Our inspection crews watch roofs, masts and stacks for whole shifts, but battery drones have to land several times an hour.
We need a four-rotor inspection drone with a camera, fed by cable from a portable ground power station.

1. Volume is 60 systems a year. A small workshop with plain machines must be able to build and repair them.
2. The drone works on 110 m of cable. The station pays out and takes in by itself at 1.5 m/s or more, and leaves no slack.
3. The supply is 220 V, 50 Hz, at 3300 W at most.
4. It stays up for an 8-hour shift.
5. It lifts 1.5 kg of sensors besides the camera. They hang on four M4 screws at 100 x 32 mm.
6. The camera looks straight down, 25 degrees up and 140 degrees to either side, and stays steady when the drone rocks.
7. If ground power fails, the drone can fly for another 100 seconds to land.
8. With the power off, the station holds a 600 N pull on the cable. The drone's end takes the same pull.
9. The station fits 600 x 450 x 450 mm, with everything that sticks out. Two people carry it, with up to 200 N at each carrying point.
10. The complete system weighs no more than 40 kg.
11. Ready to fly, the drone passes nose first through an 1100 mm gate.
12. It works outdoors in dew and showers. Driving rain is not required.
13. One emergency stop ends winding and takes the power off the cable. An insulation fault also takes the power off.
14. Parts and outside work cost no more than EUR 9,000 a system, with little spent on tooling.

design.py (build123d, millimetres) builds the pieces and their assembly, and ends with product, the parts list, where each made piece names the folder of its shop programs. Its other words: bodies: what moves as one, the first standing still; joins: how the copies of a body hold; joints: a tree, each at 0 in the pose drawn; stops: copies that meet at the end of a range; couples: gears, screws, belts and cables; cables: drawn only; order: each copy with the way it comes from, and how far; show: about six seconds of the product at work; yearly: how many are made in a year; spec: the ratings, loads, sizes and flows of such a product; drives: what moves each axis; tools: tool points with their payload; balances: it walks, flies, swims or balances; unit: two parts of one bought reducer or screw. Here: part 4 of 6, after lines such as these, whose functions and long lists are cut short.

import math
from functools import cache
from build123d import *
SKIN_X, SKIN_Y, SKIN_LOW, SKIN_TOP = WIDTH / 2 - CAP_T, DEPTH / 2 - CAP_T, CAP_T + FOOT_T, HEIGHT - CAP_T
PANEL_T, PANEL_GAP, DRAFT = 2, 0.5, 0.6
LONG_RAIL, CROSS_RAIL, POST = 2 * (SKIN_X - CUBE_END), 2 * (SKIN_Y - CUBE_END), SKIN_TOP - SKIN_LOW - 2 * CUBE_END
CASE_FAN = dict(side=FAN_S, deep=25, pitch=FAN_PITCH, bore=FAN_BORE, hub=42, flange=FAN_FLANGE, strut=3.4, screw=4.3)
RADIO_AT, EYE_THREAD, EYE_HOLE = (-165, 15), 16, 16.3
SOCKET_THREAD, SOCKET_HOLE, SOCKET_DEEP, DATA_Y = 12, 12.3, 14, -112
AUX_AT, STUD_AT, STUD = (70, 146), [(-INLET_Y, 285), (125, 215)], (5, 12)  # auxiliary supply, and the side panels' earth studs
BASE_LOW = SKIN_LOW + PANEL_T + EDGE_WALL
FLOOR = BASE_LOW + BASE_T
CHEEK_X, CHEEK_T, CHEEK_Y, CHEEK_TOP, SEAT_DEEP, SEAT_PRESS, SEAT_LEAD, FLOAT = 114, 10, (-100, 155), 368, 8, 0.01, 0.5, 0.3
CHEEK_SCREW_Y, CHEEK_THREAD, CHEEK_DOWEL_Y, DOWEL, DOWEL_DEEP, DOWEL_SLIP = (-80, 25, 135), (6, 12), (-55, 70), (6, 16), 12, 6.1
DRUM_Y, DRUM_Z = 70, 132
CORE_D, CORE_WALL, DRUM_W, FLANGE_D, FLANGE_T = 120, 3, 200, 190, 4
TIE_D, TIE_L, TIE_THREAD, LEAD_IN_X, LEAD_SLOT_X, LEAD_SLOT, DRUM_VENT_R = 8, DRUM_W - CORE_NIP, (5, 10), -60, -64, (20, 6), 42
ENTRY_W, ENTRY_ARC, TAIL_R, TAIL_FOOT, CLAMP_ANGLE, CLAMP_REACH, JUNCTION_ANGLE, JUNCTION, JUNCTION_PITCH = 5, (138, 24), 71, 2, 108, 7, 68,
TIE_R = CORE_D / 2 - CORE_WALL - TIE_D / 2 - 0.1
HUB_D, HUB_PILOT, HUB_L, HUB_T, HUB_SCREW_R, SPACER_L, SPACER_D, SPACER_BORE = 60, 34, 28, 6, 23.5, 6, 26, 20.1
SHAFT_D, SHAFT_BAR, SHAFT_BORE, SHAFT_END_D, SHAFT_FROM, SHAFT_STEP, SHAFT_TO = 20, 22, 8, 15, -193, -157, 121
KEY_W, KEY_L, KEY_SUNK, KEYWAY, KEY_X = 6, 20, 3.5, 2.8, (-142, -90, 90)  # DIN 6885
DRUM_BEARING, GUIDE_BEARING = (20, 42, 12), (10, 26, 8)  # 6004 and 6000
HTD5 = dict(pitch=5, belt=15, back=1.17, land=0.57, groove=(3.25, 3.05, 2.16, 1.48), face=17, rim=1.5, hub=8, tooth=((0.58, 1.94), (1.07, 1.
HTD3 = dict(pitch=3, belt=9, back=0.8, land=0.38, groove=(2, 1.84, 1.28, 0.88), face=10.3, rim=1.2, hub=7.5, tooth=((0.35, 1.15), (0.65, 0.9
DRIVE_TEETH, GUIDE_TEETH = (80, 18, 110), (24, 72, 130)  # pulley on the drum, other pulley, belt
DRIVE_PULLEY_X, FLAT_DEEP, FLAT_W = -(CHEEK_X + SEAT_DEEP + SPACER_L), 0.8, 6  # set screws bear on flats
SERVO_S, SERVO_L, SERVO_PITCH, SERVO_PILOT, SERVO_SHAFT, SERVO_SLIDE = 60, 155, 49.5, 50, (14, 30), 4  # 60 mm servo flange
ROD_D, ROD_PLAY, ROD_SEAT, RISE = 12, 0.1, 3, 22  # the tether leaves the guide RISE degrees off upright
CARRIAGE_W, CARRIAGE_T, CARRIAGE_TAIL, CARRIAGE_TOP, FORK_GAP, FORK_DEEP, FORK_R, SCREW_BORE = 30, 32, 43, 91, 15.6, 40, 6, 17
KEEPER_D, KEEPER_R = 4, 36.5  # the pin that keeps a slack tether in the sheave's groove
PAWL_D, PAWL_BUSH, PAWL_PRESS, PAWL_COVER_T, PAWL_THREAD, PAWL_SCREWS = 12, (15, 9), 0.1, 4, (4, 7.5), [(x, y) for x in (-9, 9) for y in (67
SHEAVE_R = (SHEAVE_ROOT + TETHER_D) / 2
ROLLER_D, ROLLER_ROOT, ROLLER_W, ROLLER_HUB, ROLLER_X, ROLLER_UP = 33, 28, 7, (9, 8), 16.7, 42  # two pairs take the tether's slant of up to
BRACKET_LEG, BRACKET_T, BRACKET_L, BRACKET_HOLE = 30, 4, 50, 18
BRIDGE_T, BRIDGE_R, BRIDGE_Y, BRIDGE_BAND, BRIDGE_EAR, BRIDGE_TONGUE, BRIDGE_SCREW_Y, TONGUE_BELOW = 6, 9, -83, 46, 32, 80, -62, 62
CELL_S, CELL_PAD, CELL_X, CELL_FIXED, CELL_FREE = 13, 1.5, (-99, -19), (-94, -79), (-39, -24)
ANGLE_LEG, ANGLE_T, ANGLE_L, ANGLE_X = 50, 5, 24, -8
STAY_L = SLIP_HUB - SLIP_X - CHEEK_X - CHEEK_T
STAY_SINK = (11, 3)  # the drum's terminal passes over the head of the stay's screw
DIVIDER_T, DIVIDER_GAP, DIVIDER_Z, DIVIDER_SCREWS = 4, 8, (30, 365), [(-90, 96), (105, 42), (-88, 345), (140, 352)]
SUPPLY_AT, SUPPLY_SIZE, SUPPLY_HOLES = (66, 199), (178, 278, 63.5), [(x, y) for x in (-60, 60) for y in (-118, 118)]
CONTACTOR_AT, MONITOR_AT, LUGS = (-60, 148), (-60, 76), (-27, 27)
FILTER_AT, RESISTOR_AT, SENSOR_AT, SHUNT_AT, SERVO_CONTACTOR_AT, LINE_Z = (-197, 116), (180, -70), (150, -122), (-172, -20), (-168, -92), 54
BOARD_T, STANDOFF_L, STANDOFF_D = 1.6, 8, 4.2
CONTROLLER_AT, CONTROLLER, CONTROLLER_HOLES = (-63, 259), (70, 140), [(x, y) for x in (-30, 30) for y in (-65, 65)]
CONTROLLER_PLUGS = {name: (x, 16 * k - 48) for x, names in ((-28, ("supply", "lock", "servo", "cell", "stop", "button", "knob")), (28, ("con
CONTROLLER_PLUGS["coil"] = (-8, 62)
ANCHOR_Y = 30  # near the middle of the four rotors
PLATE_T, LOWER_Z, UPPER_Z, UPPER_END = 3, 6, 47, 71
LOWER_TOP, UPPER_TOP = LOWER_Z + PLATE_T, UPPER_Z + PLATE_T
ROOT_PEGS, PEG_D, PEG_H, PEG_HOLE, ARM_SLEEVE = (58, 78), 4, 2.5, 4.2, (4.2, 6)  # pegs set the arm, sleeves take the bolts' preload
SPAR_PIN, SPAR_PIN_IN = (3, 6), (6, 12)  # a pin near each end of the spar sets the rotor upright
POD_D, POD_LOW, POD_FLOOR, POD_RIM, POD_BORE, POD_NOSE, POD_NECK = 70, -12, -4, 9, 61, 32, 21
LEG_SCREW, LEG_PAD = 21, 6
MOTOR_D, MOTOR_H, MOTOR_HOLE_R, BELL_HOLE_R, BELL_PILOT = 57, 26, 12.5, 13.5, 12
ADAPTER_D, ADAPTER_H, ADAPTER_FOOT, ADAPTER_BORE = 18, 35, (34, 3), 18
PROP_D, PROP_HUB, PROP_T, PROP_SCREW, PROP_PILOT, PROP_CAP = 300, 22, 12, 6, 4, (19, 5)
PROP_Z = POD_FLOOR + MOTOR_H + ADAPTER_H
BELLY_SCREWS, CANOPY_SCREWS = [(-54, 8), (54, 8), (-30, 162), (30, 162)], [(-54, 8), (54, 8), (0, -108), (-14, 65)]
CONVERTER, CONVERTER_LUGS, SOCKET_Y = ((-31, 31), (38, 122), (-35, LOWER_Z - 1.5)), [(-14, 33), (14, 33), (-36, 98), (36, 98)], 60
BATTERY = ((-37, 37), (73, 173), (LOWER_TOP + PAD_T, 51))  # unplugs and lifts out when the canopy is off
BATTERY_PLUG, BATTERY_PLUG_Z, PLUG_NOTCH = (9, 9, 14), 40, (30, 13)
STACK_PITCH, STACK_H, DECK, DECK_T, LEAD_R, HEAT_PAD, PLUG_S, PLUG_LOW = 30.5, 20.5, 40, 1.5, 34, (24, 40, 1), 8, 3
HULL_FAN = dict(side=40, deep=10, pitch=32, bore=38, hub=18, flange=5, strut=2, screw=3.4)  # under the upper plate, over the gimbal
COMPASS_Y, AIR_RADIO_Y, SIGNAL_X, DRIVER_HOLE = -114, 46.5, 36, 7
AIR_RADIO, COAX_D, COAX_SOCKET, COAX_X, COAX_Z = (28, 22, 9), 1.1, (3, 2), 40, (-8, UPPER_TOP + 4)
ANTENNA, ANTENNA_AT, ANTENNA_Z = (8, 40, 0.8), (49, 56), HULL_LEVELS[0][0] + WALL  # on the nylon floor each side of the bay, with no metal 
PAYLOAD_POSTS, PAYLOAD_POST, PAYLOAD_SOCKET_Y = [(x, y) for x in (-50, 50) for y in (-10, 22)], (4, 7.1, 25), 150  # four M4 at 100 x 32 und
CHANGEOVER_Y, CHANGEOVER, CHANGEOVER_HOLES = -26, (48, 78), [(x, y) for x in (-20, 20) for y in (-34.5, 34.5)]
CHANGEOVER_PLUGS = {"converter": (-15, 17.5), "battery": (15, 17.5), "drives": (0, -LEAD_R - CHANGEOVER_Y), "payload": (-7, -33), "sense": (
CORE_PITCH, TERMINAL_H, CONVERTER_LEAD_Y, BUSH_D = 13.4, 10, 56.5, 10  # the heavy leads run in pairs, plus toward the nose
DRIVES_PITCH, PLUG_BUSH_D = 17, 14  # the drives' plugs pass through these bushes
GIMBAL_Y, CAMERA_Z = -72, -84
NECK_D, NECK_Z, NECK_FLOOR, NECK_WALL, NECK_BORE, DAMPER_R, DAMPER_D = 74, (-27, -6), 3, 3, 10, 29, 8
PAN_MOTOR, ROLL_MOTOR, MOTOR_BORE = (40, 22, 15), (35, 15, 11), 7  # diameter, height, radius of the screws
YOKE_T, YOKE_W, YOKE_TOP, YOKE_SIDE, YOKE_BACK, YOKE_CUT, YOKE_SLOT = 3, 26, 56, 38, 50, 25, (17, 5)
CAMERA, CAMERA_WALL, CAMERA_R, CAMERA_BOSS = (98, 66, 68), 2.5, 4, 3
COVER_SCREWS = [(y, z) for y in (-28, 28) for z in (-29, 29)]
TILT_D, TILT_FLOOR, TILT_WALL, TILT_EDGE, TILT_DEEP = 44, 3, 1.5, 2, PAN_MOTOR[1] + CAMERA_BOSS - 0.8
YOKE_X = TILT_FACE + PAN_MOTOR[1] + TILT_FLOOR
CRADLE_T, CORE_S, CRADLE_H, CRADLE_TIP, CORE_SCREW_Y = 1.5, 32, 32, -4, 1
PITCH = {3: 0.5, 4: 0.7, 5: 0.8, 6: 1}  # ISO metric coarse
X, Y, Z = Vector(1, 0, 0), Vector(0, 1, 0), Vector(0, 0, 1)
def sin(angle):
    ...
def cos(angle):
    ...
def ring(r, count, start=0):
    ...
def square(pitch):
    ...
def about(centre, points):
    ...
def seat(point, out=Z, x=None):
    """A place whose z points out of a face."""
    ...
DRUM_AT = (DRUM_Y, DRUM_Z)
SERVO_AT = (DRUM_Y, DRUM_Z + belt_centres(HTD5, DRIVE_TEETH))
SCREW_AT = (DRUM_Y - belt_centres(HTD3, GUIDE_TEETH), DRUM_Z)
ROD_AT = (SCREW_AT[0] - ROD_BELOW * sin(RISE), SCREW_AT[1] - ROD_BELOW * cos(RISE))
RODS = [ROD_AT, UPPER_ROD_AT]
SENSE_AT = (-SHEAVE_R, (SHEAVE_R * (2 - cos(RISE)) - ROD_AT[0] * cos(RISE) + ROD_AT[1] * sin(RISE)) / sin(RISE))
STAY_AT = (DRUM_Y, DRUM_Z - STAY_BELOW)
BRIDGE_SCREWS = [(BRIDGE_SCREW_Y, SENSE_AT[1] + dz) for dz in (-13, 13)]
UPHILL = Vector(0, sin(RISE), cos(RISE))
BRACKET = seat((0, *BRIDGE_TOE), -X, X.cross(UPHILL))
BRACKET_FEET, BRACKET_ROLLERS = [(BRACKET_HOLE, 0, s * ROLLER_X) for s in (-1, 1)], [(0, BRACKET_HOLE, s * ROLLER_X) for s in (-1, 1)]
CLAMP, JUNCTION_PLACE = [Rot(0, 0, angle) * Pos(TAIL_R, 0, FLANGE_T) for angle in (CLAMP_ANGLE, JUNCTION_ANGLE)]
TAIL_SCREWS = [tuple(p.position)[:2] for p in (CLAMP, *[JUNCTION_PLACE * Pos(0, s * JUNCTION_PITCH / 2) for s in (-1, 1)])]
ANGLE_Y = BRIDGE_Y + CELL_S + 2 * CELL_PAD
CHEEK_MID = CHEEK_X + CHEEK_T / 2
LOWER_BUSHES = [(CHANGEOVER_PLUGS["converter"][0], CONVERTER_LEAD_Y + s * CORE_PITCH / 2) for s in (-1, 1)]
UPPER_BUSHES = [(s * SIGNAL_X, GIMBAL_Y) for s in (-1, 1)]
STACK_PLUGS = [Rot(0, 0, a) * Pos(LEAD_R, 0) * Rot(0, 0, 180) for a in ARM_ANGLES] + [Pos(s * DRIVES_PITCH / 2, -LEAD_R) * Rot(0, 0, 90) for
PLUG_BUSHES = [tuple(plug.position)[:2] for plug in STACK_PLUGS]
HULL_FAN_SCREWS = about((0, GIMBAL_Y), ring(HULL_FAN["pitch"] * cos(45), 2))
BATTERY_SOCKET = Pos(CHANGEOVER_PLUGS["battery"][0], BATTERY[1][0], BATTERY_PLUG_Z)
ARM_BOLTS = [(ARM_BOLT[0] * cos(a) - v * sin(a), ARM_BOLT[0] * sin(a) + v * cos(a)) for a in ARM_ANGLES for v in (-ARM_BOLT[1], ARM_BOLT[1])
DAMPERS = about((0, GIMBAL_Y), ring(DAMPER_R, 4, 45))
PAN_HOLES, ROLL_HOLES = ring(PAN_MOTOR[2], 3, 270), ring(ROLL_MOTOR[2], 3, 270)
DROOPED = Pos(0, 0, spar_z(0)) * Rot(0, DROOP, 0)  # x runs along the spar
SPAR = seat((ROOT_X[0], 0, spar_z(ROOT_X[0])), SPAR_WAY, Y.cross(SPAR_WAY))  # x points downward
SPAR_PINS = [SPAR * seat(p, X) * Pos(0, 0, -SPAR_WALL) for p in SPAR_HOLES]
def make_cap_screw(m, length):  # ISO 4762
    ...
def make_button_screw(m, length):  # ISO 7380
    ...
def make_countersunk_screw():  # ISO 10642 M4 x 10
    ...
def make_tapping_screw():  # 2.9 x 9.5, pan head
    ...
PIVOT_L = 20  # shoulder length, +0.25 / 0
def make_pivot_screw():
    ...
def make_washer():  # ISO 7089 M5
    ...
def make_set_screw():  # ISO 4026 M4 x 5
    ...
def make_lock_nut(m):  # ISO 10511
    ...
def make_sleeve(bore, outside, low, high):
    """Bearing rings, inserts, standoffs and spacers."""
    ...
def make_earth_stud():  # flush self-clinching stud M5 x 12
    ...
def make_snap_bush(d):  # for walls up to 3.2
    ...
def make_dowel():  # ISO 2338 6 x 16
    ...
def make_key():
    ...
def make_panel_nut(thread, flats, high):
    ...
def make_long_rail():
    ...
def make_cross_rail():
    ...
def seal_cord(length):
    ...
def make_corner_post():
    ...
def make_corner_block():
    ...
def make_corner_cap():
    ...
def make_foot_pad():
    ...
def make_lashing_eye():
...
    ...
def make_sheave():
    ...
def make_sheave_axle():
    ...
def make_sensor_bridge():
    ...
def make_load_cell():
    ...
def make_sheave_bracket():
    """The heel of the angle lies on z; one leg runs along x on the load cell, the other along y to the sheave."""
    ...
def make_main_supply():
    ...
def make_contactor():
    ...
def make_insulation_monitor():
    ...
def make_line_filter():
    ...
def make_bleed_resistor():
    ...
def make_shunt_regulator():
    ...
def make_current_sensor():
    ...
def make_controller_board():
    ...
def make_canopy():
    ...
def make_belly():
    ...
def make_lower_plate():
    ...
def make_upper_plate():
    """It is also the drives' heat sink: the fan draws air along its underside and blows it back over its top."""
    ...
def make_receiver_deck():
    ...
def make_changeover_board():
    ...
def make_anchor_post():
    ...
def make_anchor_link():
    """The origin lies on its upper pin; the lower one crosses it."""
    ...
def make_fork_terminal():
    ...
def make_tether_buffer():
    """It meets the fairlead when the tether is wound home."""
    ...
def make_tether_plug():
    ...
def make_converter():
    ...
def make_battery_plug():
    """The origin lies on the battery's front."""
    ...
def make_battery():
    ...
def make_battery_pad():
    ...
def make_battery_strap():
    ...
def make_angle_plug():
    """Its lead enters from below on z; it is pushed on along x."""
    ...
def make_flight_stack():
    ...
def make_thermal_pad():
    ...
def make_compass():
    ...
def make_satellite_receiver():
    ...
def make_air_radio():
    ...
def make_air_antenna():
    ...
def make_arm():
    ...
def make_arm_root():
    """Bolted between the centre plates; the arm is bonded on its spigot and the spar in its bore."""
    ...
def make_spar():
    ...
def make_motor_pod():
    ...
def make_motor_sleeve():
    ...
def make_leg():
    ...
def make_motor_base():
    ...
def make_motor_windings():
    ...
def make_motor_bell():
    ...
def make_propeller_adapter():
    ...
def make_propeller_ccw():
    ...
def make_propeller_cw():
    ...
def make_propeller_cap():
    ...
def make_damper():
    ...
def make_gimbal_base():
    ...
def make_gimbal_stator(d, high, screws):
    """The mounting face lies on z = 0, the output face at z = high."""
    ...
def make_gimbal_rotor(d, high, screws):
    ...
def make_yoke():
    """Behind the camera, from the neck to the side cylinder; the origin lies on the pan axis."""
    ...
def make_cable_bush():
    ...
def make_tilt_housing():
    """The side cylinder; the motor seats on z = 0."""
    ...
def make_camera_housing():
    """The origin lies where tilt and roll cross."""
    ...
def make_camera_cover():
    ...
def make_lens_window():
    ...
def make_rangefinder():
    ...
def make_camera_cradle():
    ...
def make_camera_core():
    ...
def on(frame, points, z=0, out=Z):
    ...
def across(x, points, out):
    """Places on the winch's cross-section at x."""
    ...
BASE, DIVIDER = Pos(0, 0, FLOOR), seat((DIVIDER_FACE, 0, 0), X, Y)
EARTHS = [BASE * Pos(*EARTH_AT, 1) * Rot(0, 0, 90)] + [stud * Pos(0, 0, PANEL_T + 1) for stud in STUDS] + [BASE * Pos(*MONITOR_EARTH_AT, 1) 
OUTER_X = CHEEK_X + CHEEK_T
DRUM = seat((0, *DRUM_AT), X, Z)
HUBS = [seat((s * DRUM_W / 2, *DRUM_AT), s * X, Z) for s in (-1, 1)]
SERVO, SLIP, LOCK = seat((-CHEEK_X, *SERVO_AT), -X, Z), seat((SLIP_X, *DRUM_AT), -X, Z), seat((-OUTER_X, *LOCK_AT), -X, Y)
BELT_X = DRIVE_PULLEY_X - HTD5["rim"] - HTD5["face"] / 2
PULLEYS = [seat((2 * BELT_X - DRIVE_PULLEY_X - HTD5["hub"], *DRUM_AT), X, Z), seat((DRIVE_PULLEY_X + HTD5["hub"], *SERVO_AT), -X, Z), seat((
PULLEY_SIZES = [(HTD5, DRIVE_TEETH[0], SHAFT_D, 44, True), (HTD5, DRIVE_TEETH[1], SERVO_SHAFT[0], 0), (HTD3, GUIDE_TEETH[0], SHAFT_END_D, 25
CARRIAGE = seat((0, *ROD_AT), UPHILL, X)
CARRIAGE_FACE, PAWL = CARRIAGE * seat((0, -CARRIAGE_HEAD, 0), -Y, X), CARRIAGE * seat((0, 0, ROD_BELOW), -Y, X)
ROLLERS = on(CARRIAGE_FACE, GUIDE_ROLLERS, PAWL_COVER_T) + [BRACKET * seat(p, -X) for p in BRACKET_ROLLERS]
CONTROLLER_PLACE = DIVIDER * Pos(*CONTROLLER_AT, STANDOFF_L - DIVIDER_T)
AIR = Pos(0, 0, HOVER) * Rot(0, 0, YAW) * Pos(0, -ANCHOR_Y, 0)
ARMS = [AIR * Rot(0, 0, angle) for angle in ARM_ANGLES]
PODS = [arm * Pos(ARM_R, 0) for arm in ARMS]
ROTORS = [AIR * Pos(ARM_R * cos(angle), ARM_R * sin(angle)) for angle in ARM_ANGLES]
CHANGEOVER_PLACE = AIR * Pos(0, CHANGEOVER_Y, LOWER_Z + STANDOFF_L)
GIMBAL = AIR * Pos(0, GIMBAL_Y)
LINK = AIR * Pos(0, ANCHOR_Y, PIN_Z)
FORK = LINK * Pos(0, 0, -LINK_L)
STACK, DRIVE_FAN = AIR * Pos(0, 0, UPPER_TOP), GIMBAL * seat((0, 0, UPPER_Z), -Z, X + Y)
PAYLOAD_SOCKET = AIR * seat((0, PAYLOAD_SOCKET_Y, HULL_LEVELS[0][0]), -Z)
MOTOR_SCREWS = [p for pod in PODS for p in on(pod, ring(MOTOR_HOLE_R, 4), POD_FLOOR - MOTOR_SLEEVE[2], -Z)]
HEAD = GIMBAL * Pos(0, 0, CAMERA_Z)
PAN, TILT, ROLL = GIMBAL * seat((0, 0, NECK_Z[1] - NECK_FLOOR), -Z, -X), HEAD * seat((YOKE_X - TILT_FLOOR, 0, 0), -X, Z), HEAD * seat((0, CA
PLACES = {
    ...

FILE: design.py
    "Cheek screw": [seat((s * CHEEK_MID, y, BASE_LOW), -Z) for s in (-1, 1) for y in CHEEK_SCREW_Y],
    "Cheek dowel": [Pos(-CHEEK_MID, y, FLOOR - 5.5) for y in CHEEK_DOWEL_Y],
    "Drum shaft": [DRUM], "Drum core": [DRUM], "Tether coil": [DRUM], "Drum hub": HUBS, "Drum flange": HUBS,
    "Drum key": [Pos(x, DRUM_Y, DRUM_Z + SHAFT_D / 2 - KEY_SUNK) for x in KEY_X],
    "Tie rod": on(DRUM, ring(TIE_R, 4, 45), -TIE_L / 2),
    "Tether clamp": [HUBS[0] * CLAMP], "Drum terminal": [HUBS[0] * JUNCTION_PLACE], "Tail screw, thread lock": on(HUBS[0], TAIL_SCREWS, FLANGE_T + TAIL_FOOT), "Coil thermistor": [DRUM * Rot(0, 0, -4)],
    "Drum screw, thread lock": [p for hub in HUBS for r in (HUB_SCREW_R, TIE_R) for p in on(hub, ring(r, 4, 45), FLANGE_T)],
    "Shaft spacer": [hub * Pos(0, 0, FLANGE_T) for hub in HUBS] + across(DRIVE_PULLEY_X, [DRUM_AT], X),
    **{f"{name} bearing {part} ring": [seat((s * (CHEEK_X + SEAT_DEEP), *at), -s * X) for s in (-1, 1)] for name, at in (("Drum", DRUM_AT), ("Guide", SCREW_AT)) for part in ("inner", "outer")},
    "Winch servo": [SERVO], "Winch servo rotor": [SERVO],
    "Servo screw": across(-OUTER_X, about(SERVO_AT, square(SERVO_PITCH)), -X),
    "Drum pulley": PULLEYS[0:1], "Servo pulley": PULLEYS[1:2], "Take-off pulley": PULLEYS[2:3], "Guide pulley": PULLEYS[3:4],
    "Set screw, thread lock": [p * seat((0, bore / 2 - FLAT_DEEP * (not keyed) + 5, set_screw_mouth(form, teeth, hub)[2]), Y) for p, (form, teeth, bore, hub, *keyed) in zip(PULLEYS, PULLEY_SIZES)]
    + [SLIP * seat((0, SHAFT_END_D / 2 + 5, 6), Y)],
    "Drive belt": across(BELT_X, [DRUM_AT], -X),
    "Guide belt": [PULLEYS[2] * Pos(0, 0, HTD3["hub"] + HTD3["rim"] + HTD3["face"] / 2)],
    "Lock solenoid": [LOCK], "Lock bolt": [LOCK],
    "Slip ring rotor": [SLIP], "Slip ring stator": [SLIP],
    "Slip ring stay": across(-OUTER_X, [STAY_AT], -X),
    "Stay screw": across(-CHEEK_X - STAY_SINK[1], [STAY_AT], X), "Tab screw": across(-OUTER_X - STAY_L - 2, [STAY_AT], -X),
    "Guide screw": [seat((0, *SCREW_AT), X, UPHILL)],
    "Guide pawl": [PAWL], "Pawl bush": [PAWL], "Guide carriage": [CARRIAGE], "Pawl cover": [CARRIAGE_FACE],
    "Pawl cover screw": on(CARRIAGE_FACE, PAWL_SCREWS, PAWL_COVER_T), "Keeper pin": [CARRIAGE * seat((0, 0, -KEEPER_R), X)],
    "Guide roller": ROLLERS, "Roller bearing": ROLLERS, "Roller screw, thread lock": [roller * Pos(0, 0, ROLLER_HUB[1]) for roller in ROLLERS],
    "Roller bracket": [BRACKET], "Bracket screw": [BRACKET * seat(Vector(p) + BRACKET_T * Y, Y) for p in BRACKET_FEET],
    "Guide rod": across(-CHEEK_X - ROD_SEAT, RODS, X),
    "Rod screw": [p for s in (-1, 1) for p in across(s * OUTER_X, RODS, s * X)],
    "Sheave": across(0, [ROD_AT, SENSE_AT], X),
    "Sheave axle": across(ANGLE_X, [SENSE_AT], X), "Axle screw, thread lock": across(ANGLE_X - ANGLE_T, [SENSE_AT], -X),
    "Sensor bridge": [Pos(0, 0, 0)],
    "Bridge screw": [p for s in (-1, 1) for p in across(s * OUTER_X, BRIDGE_SCREWS, s * X)],
    "Load cell": [Pos(0, BRIDGE_Y, SENSE_AT[1])],
    "Sheave bracket": [seat((ANGLE_X, ANGLE_Y, SENSE_AT[1]), -Z, -X)],

    "Load cell screw": [seat((x, BRIDGE_Y - BRIDGE_T, SENSE_AT[1]), -Y) for x in CELL_FIXED] + [seat((x, ANGLE_Y + ANGLE_T, SENSE_AT[1]), Y) for x in CELL_FREE],
    "Divider": [DIVIDER * Pos(0, 0, -DIVIDER_T)],
    "Divider spacer": across(OUTER_X, DIVIDER_SCREWS, X), "Divider screw": on(DIVIDER, DIVIDER_SCREWS),
    "Main supply": [DIVIDER * Pos(*SUPPLY_AT)],
    "Main supply screw": on(DIVIDER, about(SUPPLY_AT, SUPPLY_HOLES), -DIVIDER_T, -Z),
    "Contactor": [DIVIDER * Pos(*CONTACTOR_AT), BASE * Pos(*SERVO_CONTACTOR_AT)], "Insulation monitor": [DIVIDER * Pos(*MONITOR_AT)],
    "Controller board": [CONTROLLER_PLACE],
    "Board standoff": on(CONTROLLER_PLACE, CONTROLLER_HOLES, -STANDOFF_L) + on(CHANGEOVER_PLACE, CHANGEOVER_HOLES, -STANDOFF_L),
    "Board screw, thread lock": on(CONTROLLER_PLACE, CONTROLLER_HOLES, BOARD_T) + on(CHANGEOVER_PLACE, CHANGEOVER_HOLES, BOARD_T),

    "Lower plate": [AIR * Pos(0, 0, LOWER_Z)], "Upper plate": [AIR * Pos(0, 0, UPPER_Z)],
    "Canopy": [AIR], "Belly": [AIR], "Converter": [AIR], "Battery": [AIR], "Battery strap": [AIR],
    "Battery pad": [AIR * Pos(0, sum(BATTERY[1]) / 2, LOWER_TOP)],
    "Battery plug": [AIR * BATTERY_SOCKET], "Motor plug": [STACK * plug for plug in STACK_PLUGS[:4]], "Supply plug": [STACK * plug for plug in STACK_PLUGS[4:]],
    "Snap bush": on(AIR, LOWER_BUSHES, LOWER_TOP) + on(AIR, UPPER_BUSHES, UPPER_TOP), "Plug bush": on(AIR, PLUG_BUSHES, UPPER_TOP),
    "Drive fan frame": [DRIVE_FAN], "Drive fan impeller": [DRIVE_FAN], "Drive fan screw, thread lock": on(AIR, HULL_FAN_SCREWS, UPPER_Z - HULL_FAN["deep"], -Z),
    "Thermal pad": [STACK], "Compass": [AIR * Pos(0, COMPASS_Y, LOWER_TOP)],
    "Payload standoff": on(AIR, PAYLOAD_POSTS, LOWER_TOP, -Z), "Payload socket": [PAYLOAD_SOCKET],
    "Shell screw, thread lock": on(AIR, BELLY_SCREWS, LOWER_Z - 3, -Z) + on(AIR, CANOPY_SCREWS, UPPER_TOP + 3),
    "Converter screw, thread lock": on(AIR, CONVERTER_LUGS, LOWER_Z - 3, -Z),
    "Changeover board": [CHANGEOVER_PLACE],
    "Flight stack": [STACK], "Receiver deck": [AIR * Pos(0, 0, UPPER_TOP + STACK_H)],
    "Stack screw, thread lock": on(AIR, square(STACK_PITCH), UPPER_TOP + STACK_H + DECK_T),
    "Satellite receiver": [AIR * Pos(0, 0, UPPER_TOP + STACK_H + DECK_T)], "Air radio": [AIR * Pos(0, AIR_RADIO_Y, UPPER_TOP)],
    "Air antenna": [AIR * Pos(s * ANTENNA_AT[0], ANTENNA_AT[1], ANTENNA_Z) for s in (-1, 1)],
    "Anchor post": [AIR * Pos(0, ANCHOR_Y)], "Anchor screw, thread lock": on(AIR, [(0, ANCHOR_Y)], UPPER_TOP),
    "Anchor link": [LINK], "Fork terminal": [FORK], "Tether buffer": [FORK],
    **{name: [frame * seat(-axis * PIVOT_L / 2, s * axis) for frame, axis in ((LINK, -Y), (FORK, X))] for name, s in (("Anchor bolt", 1), ("Anchor nut", -1))},
    "Tether plug": [AIR * Pos(0, SOCKET_Y, CONVERTER[2][0] - 10)],
    "Arm root": ARMS, "Arm": [arm * DROOPED for arm in ARMS], "Motor pod": PODS, "Leg": PODS,
    "Spar": [arm * SPAR for arm in ARMS], "Spar pin": [arm * pin for arm in ARMS for pin in SPAR_PINS], "Arm sleeve": on(AIR, ARM_BOLTS, LOWER_TOP),
    "Arm bolt": on(AIR, ARM_BOLTS, UPPER_TOP), "Arm nut": on(AIR, ARM_BOLTS, LOWER_Z, -Z),
    "Leg insert": [p for pod in PODS for p in on(pod, ring(LEG_SCREW, 2, 90), POD_LOW, -Z)],
    "Leg screw, thread lock": [p for pod in PODS for p in on(pod, ring(LEG_SCREW, 2, 90), POD_LOW - LEG_PAD, -Z)],
    "Motor base": [pod * Pos(0, 0, POD_FLOOR) for pod in PODS], "Motor windings": [pod * Pos(0, 0, POD_FLOOR) for pod in PODS],
    "Motor bell": [rotor * Pos(0, 0, POD_FLOOR) for rotor in ROTORS],
    "Motor sleeve": MOTOR_SCREWS, "Motor screw, thread lock": MOTOR_SCREWS,
    "Propeller adapter": [rotor * Pos(0, 0, PROP_Z - ADAPTER_H) for rotor in ROTORS],
    "Adapter screw, thread lock": [p for rotor in ROTORS for p in on(rotor, ring(BELL_HOLE_R, 3), PROP_Z - ADAPTER_H + ADAPTER_FOOT[1])],
    "Propeller CW": [rotor * Pos(0, 0, PROP_Z) for rotor in ROTORS[1::2]], "Propeller CCW": [rotor * Pos(0, 0, PROP_Z) for rotor in ROTORS[::2]],
    "Propeller cap": [rotor * Pos(0, 0, PROP_Z + PROP_T) for rotor in ROTORS],
    "Propeller screw, thread lock": [p for rotor in ROTORS for p in on(rotor, ring(PROP_SCREW, 2, 90), PROP_Z + PROP_T + PROP_CAP[1])],
    "Gimbal damper": on(AIR, DAMPERS, NECK_Z[1]),
    "Damper screw, thread lock": on(AIR, DAMPERS, LOWER_TOP) + on(AIR, DAMPERS, NECK_Z[1] - NECK_FLOOR, -Z),
    "Gimbal base": [GIMBAL], "Yoke": [GIMBAL], "Tilt housing": [TILT], "Cable bush": [HEAD * seat((YOKE_X + YOKE_T, 0, 0), X)],
    "Gimbal motor stator": [PAN, TILT], "Gimbal motor rotor": [PAN, TILT], "Roll motor stator": [ROLL], "Roll motor rotor": [ROLL],
    "Gimbal screw, thread lock": on(PAN, PAN_HOLES, -NECK_FLOOR, -Z) + on(PAN, PAN_HOLES, PAN_MOTOR[1] + YOKE_T) + on(ROLL, ROLL_HOLES, -CAMERA_WALL, -Z),
    "Tilt screw, thread lock": on(TILT, PAN_HOLES, -TILT_FLOOR - YOKE_T, -Z) + on(TILT, PAN_HOLES, PAN_MOTOR[1] + CAMERA_BOSS + CAMERA_WALL),
    **{name: [HEAD] for name in ("Camera housing", "Camera cover", "Lens window", "Rangefinder", "Camera cradle", "Camera core")},
    "Camera cover screw": [HEAD * seat((-CAMERA[0] / 2, *p), -X) for p in COVER_SCREWS],
    "Cradle screw, thread lock": on(ROLL, ROLL_HOLES, ROLL_MOTOR[1] + CRADLE_T) + [HEAD * seat((s * (CORE_S / 2 + CRADLE_T), CORE_SCREW_Y, 0), s * X) for s in (-1, 1)],
}
BUTTON_SCREWS = {"Cap screw, thread lock": (5, 12), "Panel screw, thread lock": (4, 6), "Cover screw": (4, 6), "Handle screw, thread lock": (5, 8), "Lashing screw, thread lock": (5, 12), "Breaker screw": (4, 8),
    "Fan screw": (4, 16), "Display screw": (4, 8), "Auxiliary supply screw": (4, 5), "Base screw": (5, 12), "Earth screw": (5, 8), "Lug screw": (4, 8), "Cheek screw": (6, 16),
    "Drum screw, thread lock": (5, 12), "Servo screw": (5, 16), "Stay screw": (5, 16), "Tab screw": (5, 12), "Rod screw": (6, 16),
    "Fairlead screw": (4, 6), "Tail screw, thread lock": (3, 6), "Roller screw, thread lock": (5, 12), "Bracket screw": (5, 12),
    "Axle screw, thread lock": (6, 12), "Bridge screw": (5, 16), "Load cell screw": (5, 12), "Divider screw": (5, 20), "Main supply screw": (4, 8), "Board screw, thread lock": (3, 6),
    "Shell screw, thread lock": (3, 6), "Converter screw, thread lock": (3, 6), "Anchor screw, thread lock": (5, 12), "Drive fan screw, thread lock": (3, 16), "Leg screw, thread lock": (3, 12),
    "Motor screw, thread lock": (3, 8), "Adapter screw, thread lock": (3, 8), "Damper screw, thread lock": (3, 6), "Gimbal screw, thread lock": (3, 8), "Tilt screw, thread lock": (3, 10),
    "Cradle screw, thread lock": (3, 6), "Stack screw, thread lock": (3, 25)}  # thread, length
CAP_SCREWS = {"Frame screw": (4, 16), "Arm bolt": (4, 50), "Propeller screw, thread lock": (3, 25)}


def placed(name, piece):
    return [place * piece for place in PLACES[name]]


if __name__ == "__main__":
    assembly = Compound(children=[
        *placed("Corner block", make_corner_block()),  # Corner block
        *placed("Long rail", make_long_rail()),  # Long rail
        *placed("Cross rail", make_cross_rail()),  # Cross rail
        *placed("Corner post", make_corner_post()),  # Corner post
        *placed("Frame screw", make_cap_screw(*CAP_SCREWS["Frame screw"])),  # Frame screw
        *placed("Long lid seal", seal_cord(LONG_RAIL)),  # Long lid seal
        *placed("Cross lid seal", seal_cord(CROSS_RAIL)),  # Cross lid seal
        *placed("Corner cap", make_corner_cap()),  # Corner cap
        *placed("Cap spacer", make_sleeve(5.3, 10, 0, PANEL_T)),  # Cap spacer
        *placed("Cap screw, thread lock", make_button_screw(*BUTTON_SCREWS["Cap screw, thread lock"])),  # Cap screw, thread lock
        *placed("Foot pad", make_foot_pad()),  # Foot pad
        *placed("Lashing eye", make_lashing_eye()),  # Lashing eye
        *placed("Lashing screw, thread lock", make_button_screw(*BUTTON_SCREWS["Lashing screw, thread lock"])),  # Lashing screw, thread lock
        *placed("Front panel", make_front_panel()),  # Front panel
        *placed("Back panel", make_back_panel()),  # Back panel
        *placed("Fan panel", make_fan_panel()),  # Fan panel
        *placed("Control panel", make_control_panel()),  # Control panel
        *placed("Top panel", make_top_panel()),  # Top panel
        *placed("Bottom panel", make_bottom_panel()),  # Bottom panel
        *placed("Panel screw, thread lock", make_button_screw(*BUTTON_SCREWS["Panel screw, thread lock"])),  # Panel screw, thread lock
        *placed("Cover screw", make_button_screw(*BUTTON_SCREWS["Cover screw"])),  # Cover screw
        *placed("Handle dish", make_handle_dish()),  # Handle dish
        *placed("Handle bail", make_handle_bail()),  # Handle bail
        *placed("Handle screw, thread lock", make_button_screw(*BUTTON_SCREWS["Handle screw, thread lock"])),  # Handle screw, thread lock
        *placed("Breaker frame", make_breaker_frame()),  # Breaker frame
        *placed("Breaker lid", make_breaker_lid()),  # Breaker lid
        *placed("Breaker lid catch", make_breaker_catch()),  # Breaker lid catch
        *placed("Breaker", make_breaker()),  # Breaker
        *placed("Breaker toggle", make_breaker_toggle()),  # Breaker toggle
        *placed("DIN rail", make_din_rail()),  # DIN rail
        *placed("Breaker screw", make_button_screw(*BUTTON_SCREWS["Breaker screw"])),  # Breaker screw
        *placed("Breaker screw cap", make_breaker_cap()),  # Breaker screw cap
        *placed("Fan frame", make_fan_frame(**CASE_FAN)),  # Fan frame
        *placed("Fan impeller", make_fan_rotor(**CASE_FAN)),  # Fan impeller
        *placed("Fan guard", make_fan_guard()),  # Fan guard
        *placed("Fan screw", make_button_screw(*BUTTON_SCREWS["Fan screw"])),  # Fan screw
        *placed("Fan nut", make_lock_nut(4)),  # Fan nut
        *placed("Display", make_display_case()),  # Display
        *placed("Display glass", make_display_glass()),  # Display glass
        *placed("Display screw", make_button_screw(*BUTTON_SCREWS["Display screw"])),  # Display screw
        *placed("Fairlead", make_fairlead()),  # Fairlead
        *placed("Tether wiper", make_tether_wiper()),  # Tether wiper
        *placed("Drain fitting", make_drain_fitting()),  # Drain fitting
        *placed("Fairlead screw", make_button_screw(*BUTTON_SCREWS["Fairlead screw"])),  # Fairlead screw
        *placed("Ground radio", make_ground_radio()),  # Ground radio
        *placed("Eye nut", make_panel_nut(EYE_THREAD, 20, 4)),  # Eye nut
        *placed("Stop button body", make_stop_body()),  # Stop button body
        *placed("Stop button head", make_stop_head()),  # Stop button head
        *placed("Stop button contacts", make_stop_contacts()),  # Stop button contacts
        *placed("Stop button nut", make_stop_nut()),  # Stop button nut
        *placed("High-voltage switch", make_button_body()),  # High-voltage switch
        *placed("High-voltage button", make_button_button()),  # High-voltage button
        *placed("Button nut", make_button_nut()),  # Button nut
        *placed("Tension potentiometer", make_pot_body()),  # Tension potentiometer
        *placed("Potentiometer shaft", make_pot_shaft()),  # Potentiometer shaft
        *placed("Potentiometer nut", make_pot_nut()),  # Potentiometer nut
        *placed("Tension knob", make_knob_knob()),  # Tension knob
        *placed("Knob mark", make_knob_mark()),  # Knob mark
        *placed("Mains inlet", make_mains_inlet()),  # Mains inlet
        *placed("Inlet nut", make_panel_nut(28, 34, 4)),  # Inlet nut
        *placed("Data socket", make_panel_socket()),  # Data socket
        *placed("Socket nut", make_panel_nut(SOCKET_THREAD, 15, 3)),  # Socket nut
        *placed("Filter mat", make_filter_mat()),  # Filter mat
        *placed("Auxiliary supply", make_aux_supply()),  # Auxiliary supply
        *placed("Terminal cover", make_aux_terminal_cover()),  # Terminal cover
        *placed("Auxiliary supply screw", make_button_screw(*BUTTON_SCREWS["Auxiliary supply screw"])),  # Auxiliary supply screw
        *placed("Base plate", make_base_plate()),  # Base plate
        *placed("Base screw", make_button_screw(*BUTTON_SCREWS["Base screw"])),  # Base screw
        *placed("Line filter", make_line_filter()),  # Line filter
        *placed("Bleed resistor", make_bleed_resistor()),  # Bleed resistor
        *placed("Current sensor", make_current_sensor()),  # Current sensor
        *placed("Shunt regulator", make_shunt_regulator()),  # Shunt regulator
        *placed("Earth washer", make_washer()),  # Earth washer
        *placed("Earth terminal", make_lug_terminal()),  # Earth terminal
        *placed("Earth sleeve", make_lug_sleeve()),  # Earth sleeve
        *placed("Earth screw", make_button_screw(*BUTTON_SCREWS["Earth screw"])),  # Earth screw
        *placed("Earth stud", make_earth_stud()),  # Earth stud
        *placed("Earth nut", make_lock_nut(5)),  # Earth nut
        *placed("Lug screw", make_button_screw(*BUTTON_SCREWS["Lug screw"])),  # Lug screw
        *placed("Drive cheek", make_drive_cheek()),  # Drive cheek
        *placed("Supply cheek", make_supply_cheek()),  # Supply cheek
        *placed("Cheek screw", make_button_screw(*BUTTON_SCREWS["Cheek screw"])),  # Cheek screw
        *placed("Cheek dowel", make_dowel()),  # Cheek dowel
        *placed("Drum shaft", make_drum_shaft()),  # Drum shaft
        *placed("Drum core", make_drum_core()),  # Drum core
        *placed("Tether coil", make_tether_coil()),  # Tether coil
        *placed("Drum hub", make_drum_hub()),  # Drum hub
        *placed("Drum flange", make_drum_flange()),  # Drum flange
        *placed("Drum key", make_key()),  # Drum key
        *placed("Tie rod", make_tie_rod()),  # Tie rod
        *placed("Tether clamp", make_tether_clamp()),  # Tether clamp
        *placed("Drum terminal", make_drum_terminal()),  # Drum terminal
        *placed("Tail screw, thread lock", make_button_screw(*BUTTON_SCREWS["Tail screw, thread lock"])),  # Tail screw, thread lock
        *placed("Coil thermistor", make_coil_thermistor()),  # Coil thermistor
        *placed("Drum screw, thread lock", make_button_screw(*BUTTON_SCREWS["Drum screw, thread lock"])),  # Drum screw, thread lock
        *placed("Shaft spacer", make_shaft_spacer()),  # Shaft spacer
        *placed("Drum bearing inner ring", make_sleeve(DRUM_BEARING[0], 27, 0, DRUM_BEARING[2])),  # Drum bearing inner ring
        *placed("Drum bearing outer ring", make_sleeve(27.4, DRUM_BEARING[1], 0, DRUM_BEARING[2])),  # Drum bearing outer ring
        *placed("Guide bearing inner ring", make_sleeve(GUIDE_BEARING[0], 15.1, 0, GUIDE_BEARING[2])),  # Guide bearing inner ring
        *placed("Guide bearing outer ring", make_sleeve(15.5, GUIDE_BEARING[1], 0, GUIDE_BEARING[2])),  # Guide bearing outer ring
        *placed("Winch servo", make_servo_case()),  # Winch servo
        *placed("Winch servo rotor", make_servo_rotor()),  # Winch servo rotor
        *placed("Servo screw", make_button_screw(*BUTTON_SCREWS["Servo screw"])),  # Servo screw
        *placed("Drum pulley", make_pulley(*PULLEY_SIZES[0])),  # Drum pulley
        *placed("Servo pulley", make_pulley(*PULLEY_SIZES[1])),  # Servo pulley
        *placed("Take-off pulley", make_pulley(*PULLEY_SIZES[2])),  # Take-off pulley
        *placed("Guide pulley", make_pulley(*PULLEY_SIZES[3])),  # Guide pulley
        *placed("Set screw, thread lock", make_set_screw()),  # Set screw, thread lock
        *placed("Drive belt", make_belt(HTD5, DRIVE_TEETH)),  # Drive belt
        *placed("Guide belt", make_belt(HTD3, GUIDE_TEETH)),  # Guide belt
        *placed("Lock solenoid", make_lock_coil()),  # Lock solenoid
        *placed("Lock bolt", make_lock_bolt()),  # Lock bolt
        *placed("Slip ring rotor", make_slip_ring_rotor()),  # Slip ring rotor
        *placed("Slip ring stator", make_slip_ring_stator()),  # Slip ring stator
        *placed("Slip ring stay", make_slip_ring_stay()),  # Slip ring stay
        *placed("Stay screw", make_button_screw(*BUTTON_SCREWS["Stay screw"])),  # Stay screw
        *placed("Tab screw", make_button_screw(*BUTTON_SCREWS["Tab screw"])),  # Tab screw
        *placed("Guide screw", make_guide_screw()),  # Guide screw
        *placed("Guide pawl", make_guide_pawl()),  # Guide pawl
        *placed("Pawl bush", make_pawl_bush()),  # Pawl bush
        *placed("Guide carriage", make_guide_carriage()),  # Guide carriage
        *placed("Pawl cover", make_pawl_cover()),  # Pawl cover
        *placed("Pawl cover screw", make_countersunk_screw()),  # Pawl cover screw
        *placed("Keeper pin", make_sleeve(2.4, KEEPER_D, -CARRIAGE_W / 2, CARRIAGE_W / 2)),  # Keeper pin
        *placed("Guide roller", make_guide_roller()),  # Guide roller
        *placed("Roller bearing", make_sleeve(5.05, ROLLER_HUB[0], 0, ROLLER_HUB[1])),  # Roller bearing
        *placed("Roller screw, thread lock", make_button_screw(*BUTTON_SCREWS["Roller screw, thread lock"])),  # Roller screw, thread lock
        *placed("Roller bracket", make_roller_bracket()),  # Roller bracket
        *placed("Bracket screw", make_button_screw(*BUTTON_SCREWS["Bracket screw"])),  # Bracket screw
        *placed("Guide rod", make_guide_rod()),  # Guide rod
        *placed("Rod screw", make_button_screw(*BUTTON_SCREWS["Rod screw"])),  # Rod screw
        *placed("Sheave", make_sheave()),  # Sheave
        *placed("Sheave axle", make_sheave_axle()),  # Sheave axle
        *placed("Axle screw, thread lock", make_button_screw(*BUTTON_SCREWS["Axle screw, thread lock"])),  # Axle screw, thread lock
        *placed("Sensor bridge", make_sensor_bridge()),  # Sensor bridge
        *placed("Bridge screw", make_button_screw(*BUTTON_SCREWS["Bridge screw"])),  # Bridge screw
        *placed("Load cell", make_load_cell()),  # Load cell
        *placed("Sheave bracket", make_sheave_bracket()),  # Sheave bracket
        *placed("Load cell screw", make_button_screw(*BUTTON_SCREWS["Load cell screw"])),  # Load cell screw
        *placed("Divider", make_divider()),  # Divider
        *placed("Divider spacer", make_sleeve(5.3, 10, 0, DIVIDER_GAP)),  # Divider spacer
        *placed("Divider screw", make_button_screw(*BUTTON_SCREWS["Divider screw"])),  # Divider screw
        *placed("Main supply", make_main_supply()),  # Main supply
        *placed("Main supply screw", make_button_screw(*BUTTON_SCREWS["Main supply screw"])),  # Main supply screw
        *placed("Contactor", make_contactor()),  # Contactor
        *placed("Insulation monitor", make_insulation_monitor()),  # Insulation monitor
        *placed("Controller board", make_controller_board()),  # Controller board
        *placed("Board standoff", make_sleeve(3, STANDOFF_D, 0, STANDOFF_L)),  # Board standoff
        *placed("Board screw, thread lock", make_button_screw(*BUTTON_SCREWS["Board screw, thread lock"])),  # Board screw, thread lock
        *placed("Lower plate", make_lower_plate()),  # Lower plate
        *placed("Upper plate", make_upper_plate()),  # Upper plate
        *placed("Canopy", make_canopy()),  # Canopy
        *placed("Belly", make_belly()),  # Belly
        *placed("Converter", make_converter()),  # Converter
        *placed("Battery", make_battery()),  # Battery
        *placed("Battery strap", make_battery_strap()),  # Battery strap
        *placed("Battery pad", make_battery_pad()),  # Battery pad
        *placed("Snap bush", make_snap_bush(BUSH_D)),  # Snap bush
        *placed("Plug bush", make_snap_bush(PLUG_BUSH_D)),  # Plug bush
        *placed("Battery plug", make_battery_plug()),  # Battery plug
        *placed("Motor plug", make_angle_plug()),  # Motor plug
        *placed("Supply plug", make_angle_plug()),  # Supply plug
        *placed("Drive fan frame", make_fan_frame(**HULL_FAN)),  # Drive fan frame
        *placed("Drive fan impeller", make_fan_rotor(**HULL_FAN)),  # Drive fan impeller
        *placed("Drive fan screw, thread lock", make_button_screw(*BUTTON_SCREWS["Drive fan screw, thread lock"])),  # Drive fan screw, thread lock
        *placed("Thermal pad", make_thermal_pad()),  # Thermal pad
        *placed("Compass", make_compass()),  # Compass
        *placed("Payload standoff", make_sleeve(*PAYLOAD_POST[:2], 0, PAYLOAD_POST[2])),  # Payload standoff
        *placed("Payload socket", make_panel_socket()),  # Payload socket
        *placed("Shell screw, thread lock", make_button_screw(*BUTTON_SCREWS["Shell screw, thread lock"])),  # Shell screw, thread lock
        *placed("Converter screw, thread lock", make_button_screw(*BUTTON_SCREWS["Converter screw, thread lock"])),  # Converter screw, thread lock
        *placed("Changeover board", make_changeover_board()),  # Changeover board
        *placed("Flight stack", make_flight_stack()),  # Flight stack
        *placed("Receiver deck", make_receiver_deck()),  # Receiver deck
        *placed("Stack screw, thread lock", make_button_screw(*BUTTON_SCREWS["Stack screw, thread lock"])),  # Stack screw, thread lock
        *placed("Satellite receiver", make_satellite_receiver()),  # Satellite receiver
        *placed("Air radio", make_air_radio()),  # Air radio
        *placed("Air antenna", make_air_antenna()),  # Air antenna
        *placed("Anchor post", make_anchor_post()),  # Anchor post
        *placed("Anchor screw, thread lock", make_button_screw(*BUTTON_SCREWS["Anchor screw, thread lock"])),  # Anchor screw, thread lock
        *placed("Fork terminal", make_fork_terminal()),  # Fork terminal
        *placed("Anchor link", make_anchor_link()),  # Anchor link
        *placed("Tether buffer", make_tether_buffer()),  # Tether buffer
        *placed("Anchor bolt", make_pivot_screw()),  # Anchor bolt
        *placed("Anchor nut", make_lock_nut(5)),  # Anchor nut
        *placed("Tether plug", make_tether_plug()),  # Tether plug
        *placed("Arm root", make_arm_root()),  # Arm root
        *placed("Arm", make_arm()),  # Arm
        *placed("Motor pod", make_motor_pod()),  # Motor pod
        *placed("Leg", make_leg()),  # Leg
        *placed("Spar", make_spar()),  # Spar
        *placed("Spar pin", make_sleeve(1.8, SPAR_PIN[0], 0, SPAR_PIN[1])),  # Spar pin
        *placed("Arm sleeve", make_sleeve(*ARM_SLEEVE, 0, UPPER_Z - LOWER_TOP)),  # Arm sleeve
        *placed("Motor sleeve", make_motor_sleeve()),  # Motor sleeve
        *placed("Arm bolt", make_cap_screw(*CAP_SCREWS["Arm bolt"])),  # Arm bolt
        *placed("Arm nut", make_lock_nut(4)),  # Arm nut
        *placed("Leg insert", make_sleeve(3, 4, -6, 0)),  # Leg insert
        *placed("Leg screw, thread lock", make_button_screw(*BUTTON_SCREWS["Leg screw, thread lock"])),  # Leg screw, thread lock
        *placed("Motor base", make_motor_base()),  # Motor base
        *placed("Motor windings", make_motor_windings()),  # Motor windings
        *placed("Motor bell", make_motor_bell()),  # Motor bell
        *placed("Motor screw, thread lock", make_button_screw(*BUTTON_SCREWS["Motor screw, thread lock"])),  # Motor screw, thread lock
        *placed("Propeller adapter", make_propeller_adapter()),  # Propeller adapter
        *placed("Adapter screw, thread lock", make_button_screw(*BUTTON_SCREWS["Adapter screw, thread lock"])),  # Adapter screw, thread lock
        *placed("Propeller CW", make_propeller_cw()),  # Propeller CW
        *placed("Propeller CCW", make_propeller_ccw()),  # Propeller CCW
        *placed("Propeller cap", make_propeller_cap()),  # Propeller cap
        *placed("Propeller screw, thread lock", make_cap_screw(*CAP_SCREWS["Propeller screw, thread lock"])),  # Propeller screw, thread lock
        *placed("Gimbal damper", make_damper()),  # Gimbal damper
        *placed("Damper screw, thread lock", make_button_screw(*BUTTON_SCREWS["Damper screw, thread lock"])),  # Damper screw, thread lock
        *placed("Gimbal base", make_gimbal_base()),  # Gimbal base
        *placed("Yoke", make_yoke()),  # Yoke
        *placed("Tilt housing", make_tilt_housing()),  # Tilt housing
        *placed("Cable bush", make_cable_bush()),  # Cable bush
        *placed("Gimbal motor stator", make_gimbal_stator(*PAN_MOTOR)),  # Gimbal motor stator
        *placed("Gimbal motor rotor", make_gimbal_rotor(*PAN_MOTOR)),  # Gimbal motor rotor
        *placed("Roll motor stator", make_gimbal_stator(*ROLL_MOTOR)),  # Roll motor stator
        *placed("Roll motor rotor", make_gimbal_rotor(*ROLL_MOTOR)),  # Roll motor rotor
        *placed("Gimbal screw, thread lock", make_button_screw(*BUTTON_SCREWS["Gimbal screw, thread lock"])),  # Gimbal screw, thread lock
        *placed("Tilt screw, thread lock", make_button_screw(*BUTTON_SCREWS["Tilt screw, thread lock"])),  # Tilt screw, thread lock
        *placed("Camera housing", make_camera_housing()),  # Camera housing
        *placed("Camera cover", make_camera_cover()),  # Camera cover
        *placed("Lens window", make_lens_window()),  # Lens window
        *placed("Rangefinder", make_rangefinder()),  # Rangefinder
        *placed("Camera cradle", make_camera_cradle()),  # Camera cradle
        *placed("Camera core", make_camera_core()),  # Camera core
        *placed("Camera cover screw", make_tapping_screw()),  # Camera cover screw
        *placed("Cradle screw, thread lock", make_button_screw(*BUTTON_SCREWS["Cradle screw, thread lock"])),  # Cradle screw, thread lock
    ])


# ---------------------------------------------------------------- the product
def copies(name, *numbers):
    """The named copies of a piece; all of them if none is named."""
    return [f"{name}-{k}" for k in numbers or range(1, len(PLACES[name]) + 1)]


def every(*names):
    return [copy for name in names for copy in copies(name)]


def share(name, k, parts=4):
    """The copies that belong to the k-th of several like units."""
    each = len(PLACES[name]) // parts
    return copies(name)[each * (k - 1):each * k]


def spot(frame, x=0, y=0, z=0):
    return [round(v, 3) for v in (frame * Pos(x, y, z)).position]


def way(frame, local=Z):
    return [round(v, 5) + 0 for v in (frame * Pos(local)).position - frame.position]


def put(names, direction, travel=80):
    return {"put": [names] if isinstance(names, str) else names, "from": list(direction), "travel": travel}


def driven(names, sign=1, travel=80):
    """Steps for screws, nuts and the like, each along its own axis."""
    ways = {}
    for copy in names:
        name, _, k = copy.rpartition("-")
        ways.setdefault(tuple(way(PLACES[name][int(k) - 1], sign * Z)), []).append(copy)
    return [put(group, direction, travel) for direction, group in ways.items()]


def plugged(name, frame, out):
    """A plug comes down from above and is pushed home."""
    return {"put": [name], "path": [way(frame, 5.5 * out), [0, 0, 60]]}


def group(name, steps, direction, travel=300):
    return [{"group": name, "steps": steps}, put("@" + name, direction, travel)]


def first(*names):
    return {"put": list(names)}


def made(name, material, finish):
    return {name: {"folder": name.lower().replace(" ", "_"), "material": material, "finish": finish}}


def unit(name, finish, grams, *threads, **more):
    return {"bought": name, "finish": finish, "grams": grams, **({"threads": [t for row in threads for t in row]} if threads else {}), **more}


def female(m, points, depth, out=Z, pitch=None):
    return [{"male": False, "d": m, "pitch": pitch or PITCH[m], "from": list(p), "to": list(Vector(p) - out * depth)} for p in points]


def male(m, pitch, z0, z1):
    return [{"male": True, "d": m, "pitch": pitch, "from": [0, 0, z0], "to": [0, 0, z1]}]


def nut_thread(m, pitch, high):
    return female(m, [(0, 0, high)], high, pitch=pitch)


def hinge(name, parent, frame, local=Z, at=(0, 0, 0), **more):
    return {"name": name, "type": "hinge", "on": parent, "moves": name, "at": spot(frame, *at), "axis": way(frame, local), **more}

def lead(d, finish, body, points, frame=Pos(0, 0, 0)):
    """A cable along straight runs between points, round each corner at 3.2 diameters; body may change from point to point."""
    bodies = [body] * len(points) if isinstance(body, str) else body
    points = [Vector(p) for p in points]
    runs = [(b - a).normalized() for a, b in zip(points, points[1:])]
    through = [(bodies[0], points[0], runs[0])]
    for carrier, p, before, after in zip(bodies[1:], points[1:], runs, runs[1:]):
        back = 3.2 * d * math.tan(math.radians(before.get_angle(after)) / 2)
        through += [(carrier, p - before * back, before), (carrier, p + after * back, after)] if back > 0.01 else [(carrier, p, before)]
    through.append((bodies[-1], points[-1], runs[-1]))
    return {"d": d, "finish": finish, "through": [[carrier, spot(frame, *p), way(frame, run)] for carrier, p, run in through]}


def from_controller(plug, rise, *points, d=3):
    u, v = CONTROLLER_PLUGS[plug]
    return lead(d, "grey plastic", "station", [spot(CONTROLLER_PLACE, u, v, BOARD_T), spot(CONTROLLER_PLACE, u, v, rise), *points])


def along_front(plug, lane, x, *points):
    """From the controller along the inside of the front panel to x."""
    y, z = -114 - 4 * lane, CONTROLLER_AT[1] + CONTROLLER_PLUGS[plug][1]
    return from_controller(plug, 22 + 2 * lane, (spot(CONTROLLER_PLACE, z=22 + 2 * lane)[0], y, z), (x, y, z), *points)


def changeover(plug, z=LOWER_Z + STANDOFF_L + BOARD_T, side=0):
    return (CHANGEOVER_PLUGS[plug][0], CHANGEOVER_Y + CHANGEOVER_PLUGS[plug][1] + side * CORE_PITCH / 2, z)


def heavy_leads(side, finish, z):
    """One pole of the aircraft's bus, from converter and battery to the changeover board and on to the drives."""
    x, y = CHANGEOVER_PLUGS["converter"][0], CONVERTER_LEAD_Y - side * CORE_PITCH / 2
    top = LOWER_Z + STANDOFF_L + BOARD_T + TERMINAL_H
    starts = {"converter": [(x, y, CONVERTER[2][1]), (x, y, z)], "battery": [(CHANGEOVER_PLUGS["battery"][0], BATTERY[1][0] - BATTERY_PLUG[1], z)]}
    ways = [[*start, Vector(changeover(plug, z, side)) + 8 * Y, changeover(plug, top + 2, side)] for plug, start in starts.items()]
    return [lead(5, finish, "aircraft", points, AIR) for points in ways + [[(side * DRIVES_PITCH / 2, -LEAD_R, height) for height in (top, UPPER_TOP + PLUG_LOW)]]]


def to_stack(d, x, plug, *points):
    """A thin lead from between the plates, up through a bush at x, to the front of the flight controller."""
    return lead(d, "grey plastic", "aircraft", [*points, (x, GIMBAL_Y, points[-1][2]), (x, GIMBAL_Y, UPPER_TOP + 3), (plug, -42, 65), (plug, -19, 65)], AIR)


def antenna_lead(side):
    """From the air radio down through the windows of both plates to the front end of one antenna."""
    (low, high), socket, (x, y) = COAX_Z, AIR_RADIO[0] / 2 + COAX_SOCKET[1], ANTENNA_AT
    points = [(socket, AIR_RADIO_Y, high), (COAX_X - 10, AIR_RADIO_Y, high), (COAX_X, AIR_RADIO_Y - 10, high), (COAX_X, 0, high), (COAX_X, 0, low), (COAX_X, 26, low), (x, y - ANTENNA[1] / 2 + 2, ANTENNA_Z + ANTENNA[2])]
    return lead(COAX_D, "black plastic", "aircraft", [(side * x, y, z) for x, y, z in points], AIR)


def aux_terminal(k, z, x=10):
    """From height z down to the auxiliary supply's k-th terminal: 1 to 3 are mains, 4 to 6 minus, 7 to 9 plus."""
    at = (PANEL_T + x - SKIN_X, AUX_W / 2 - 3 - (k - 0.5) * AUX_PITCH - AUX_AT[0])
    return [(*at, z), (*at, AUX_AT[1] + AUX_L / 2)]


def earth_lead(k, *points):
    return lead(3, "green and yellow plastic", "station", [*points, spot(EARTHS[k], LUG_F + LUG_H, 0, LUG_BARREL / 2)])


def on_flange(r, angle, z):
    return (r * cos(angle), r * sin(angle), z)


def round_sheave(body, centre, angle, hand):
    """A point of the tether in a sheave's groove; hand 1 where it runs anticlockwise, seen from the right."""
    return [body, [0, centre[0] + SHEAVE_R * cos(angle), centre[1] + SHEAVE_R * sin(angle)], [0, -hand * sin(angle), hand * cos(angle)]]


GREEN, BLUE, NAVY, SLATE = "#26331c paint", "#6a78a4 paint", "#3a4a6e paint", "#8089ac paint"
SHEET, BAR, PROFILE = "aluminium 5052-H32", "aluminium 6061-T6", "aluminium 6063-T6"
HANDLE = "recessed sprung case handle 230 x 132, steel, 50 kg"
BREAKER_WINDOW, BREAKER = "breaker window IP65 with hinged lid, 3 modules", "circuit breaker C20 with residual-current trip, 230 V, 3 modules"
FAN, TOUCH = "axial fan with brushless motor, 120 x 120 x 25, 24 V 6 W, 135 m3/h", "touch display 7 inch, 24 V 5 W, RS-485"
STOP_BUTTON, PUSH_BUTTON = "emergency stop button 22 mm, 40 mm head, twist release, 2 NC", "panel push button 22 mm, latching, flush, 2 NO 5 A, lit 24 V"
POT, INLET_SOCKET = "rotary potentiometer 16 mm, 10k linear, D shaft 20, M7", "round mains inlet M28, 3 pins, 250 V 25 A"
WINCH_SERVO = "brushless servo motor 60 mm, 24 V 400 W, 1.27 N m, 3000 rpm, with multi-turn absolute encoder, fused driver and 1.3 N m brake with hand release"
SOLENOID, SLIP_RING = "solenoid bolt 8 mm, spring-applied, 24 V 8 W, stroke 11, with latching release knob", "slip ring, 2 x 10 A at 600 V and 2 signal ways"
REVERSING = "self-reversing lead screw 16 x 10.5, stroke 194, hexagon end, with pawl and bush"
ROLLER = "U-groove guide roller 5 x 33 x 8, nylon on a sealed ball bearing"
KNOB_6D, AUX_UNIT, RING_TERMINAL = "control knob for shaft 6 mm D, 20 x 16, black", "enclosed power supply 24 V 600 W, 25 A, 225 x 124 x 41", "crimp ring terminal M5, blue, 1.5-2.5 mm2"
MOTOR = "brushless outrunner motor 5010, 280 KV, 50 V 21 A"
SMALL_FAN = "axial fan with brushless motor, 40 x 40 x 10, 12 V 1.5 W, 17 m3/h"
GIMBAL_MOTOR, SMALL_MOTOR = [f"hollow-shaft gimbal motor {size}, 12 V, with magnetic encoder, driver and stop pin" for size in ("40 x 22, 0.15 N m", "35 x 15, 0.1 N m")]
LEFT_WING = way(AIR, X)

pieces = {
    **made("Corner block", BAR, "aluminium"), **made("Corner cap", "PA6-GF30", "#25262b plastic"), **made("Foot pad", "rubber EPDM", "black rubber"), **made("Lashing eye", BAR, "black anodised"),
    **{k: v for name in ("Long rail", "Cross rail", "Corner post") for k, v in made(name, PROFILE, GREEN).items()},
    **{k: v for side in ("Front", "Back", "Fan", "Control", "Top", "Bottom") for k, v in made(side + " panel", SHEET, GREEN).items()},
    **{k: v for name in ("Base plate", "Divider", "Drum flange", "Pawl cover", "Sensor bridge", "Receiver deck", "Camera cradle") for k, v in made(name, SHEET, "aluminium").items()},
    **{k: v for name in ("Drive cheek", "Supply cheek", "Drum hub", "Drum core", "Tie rod", "Shaft spacer", "Slip ring stay", "Sheave bracket", "Roller bracket", "Propeller adapter") for k, v in made(name, BAR, "aluminium").items()},
    **made("Filter mat", "foam", "dark grey foam"), **made("Battery pad", "rubber EPDM", "black rubber"), **made("Drum shaft", "steel C45", "blackened steel"),
    **made("Guide rod", "alloy steel 42CrMo4", "nickel"), **made("Sheave axle", "stainless steel 303", "stainless steel"),
    **made("Guide carriage", "acetal (POM)", "black plastic"), **made("Sheave", "acetal (POM)", "white plastic"),
    **made("Fairlead", BAR, "black anodised"), **made("Tether wiper", "rubber EPDM", "black rubber"),
    **made("Controller board", "FR4", "green plastic"), **made("Changeover board", "FR4", "green plastic"),
    **made("Lower plate", BAR, "black anodised"), **made("Upper plate", BAR, "black anodised"), **made("Propeller cap", BAR, "black anodised"),
    **made("Anchor post", "aluminium 7075-T6", "aluminium"), **made("Anchor link", "aluminium 7075-T6", "aluminium"), **made("Spar", "aluminium 7075-T6", "aluminium"),
    **made("Canopy", "PA12", "#7685ab paint"), **made("Belly", "PA12", BLUE), **made("Arm root", "PA12", BLUE), **made("Arm", "PA6-GF30", "#6a78a4 plastic"),
    **made("Motor pod", "PA12", NAVY), **made("Leg", "PA12", NAVY),
    **made("Gimbal base", BAR, NAVY), **made("Tilt housing", BAR, "#3c3e60 paint"), **made("Yoke", SHEET, SLATE), **made("Camera housing", "PA12", SLATE), **made("Camera cover", "PA12", SLATE),
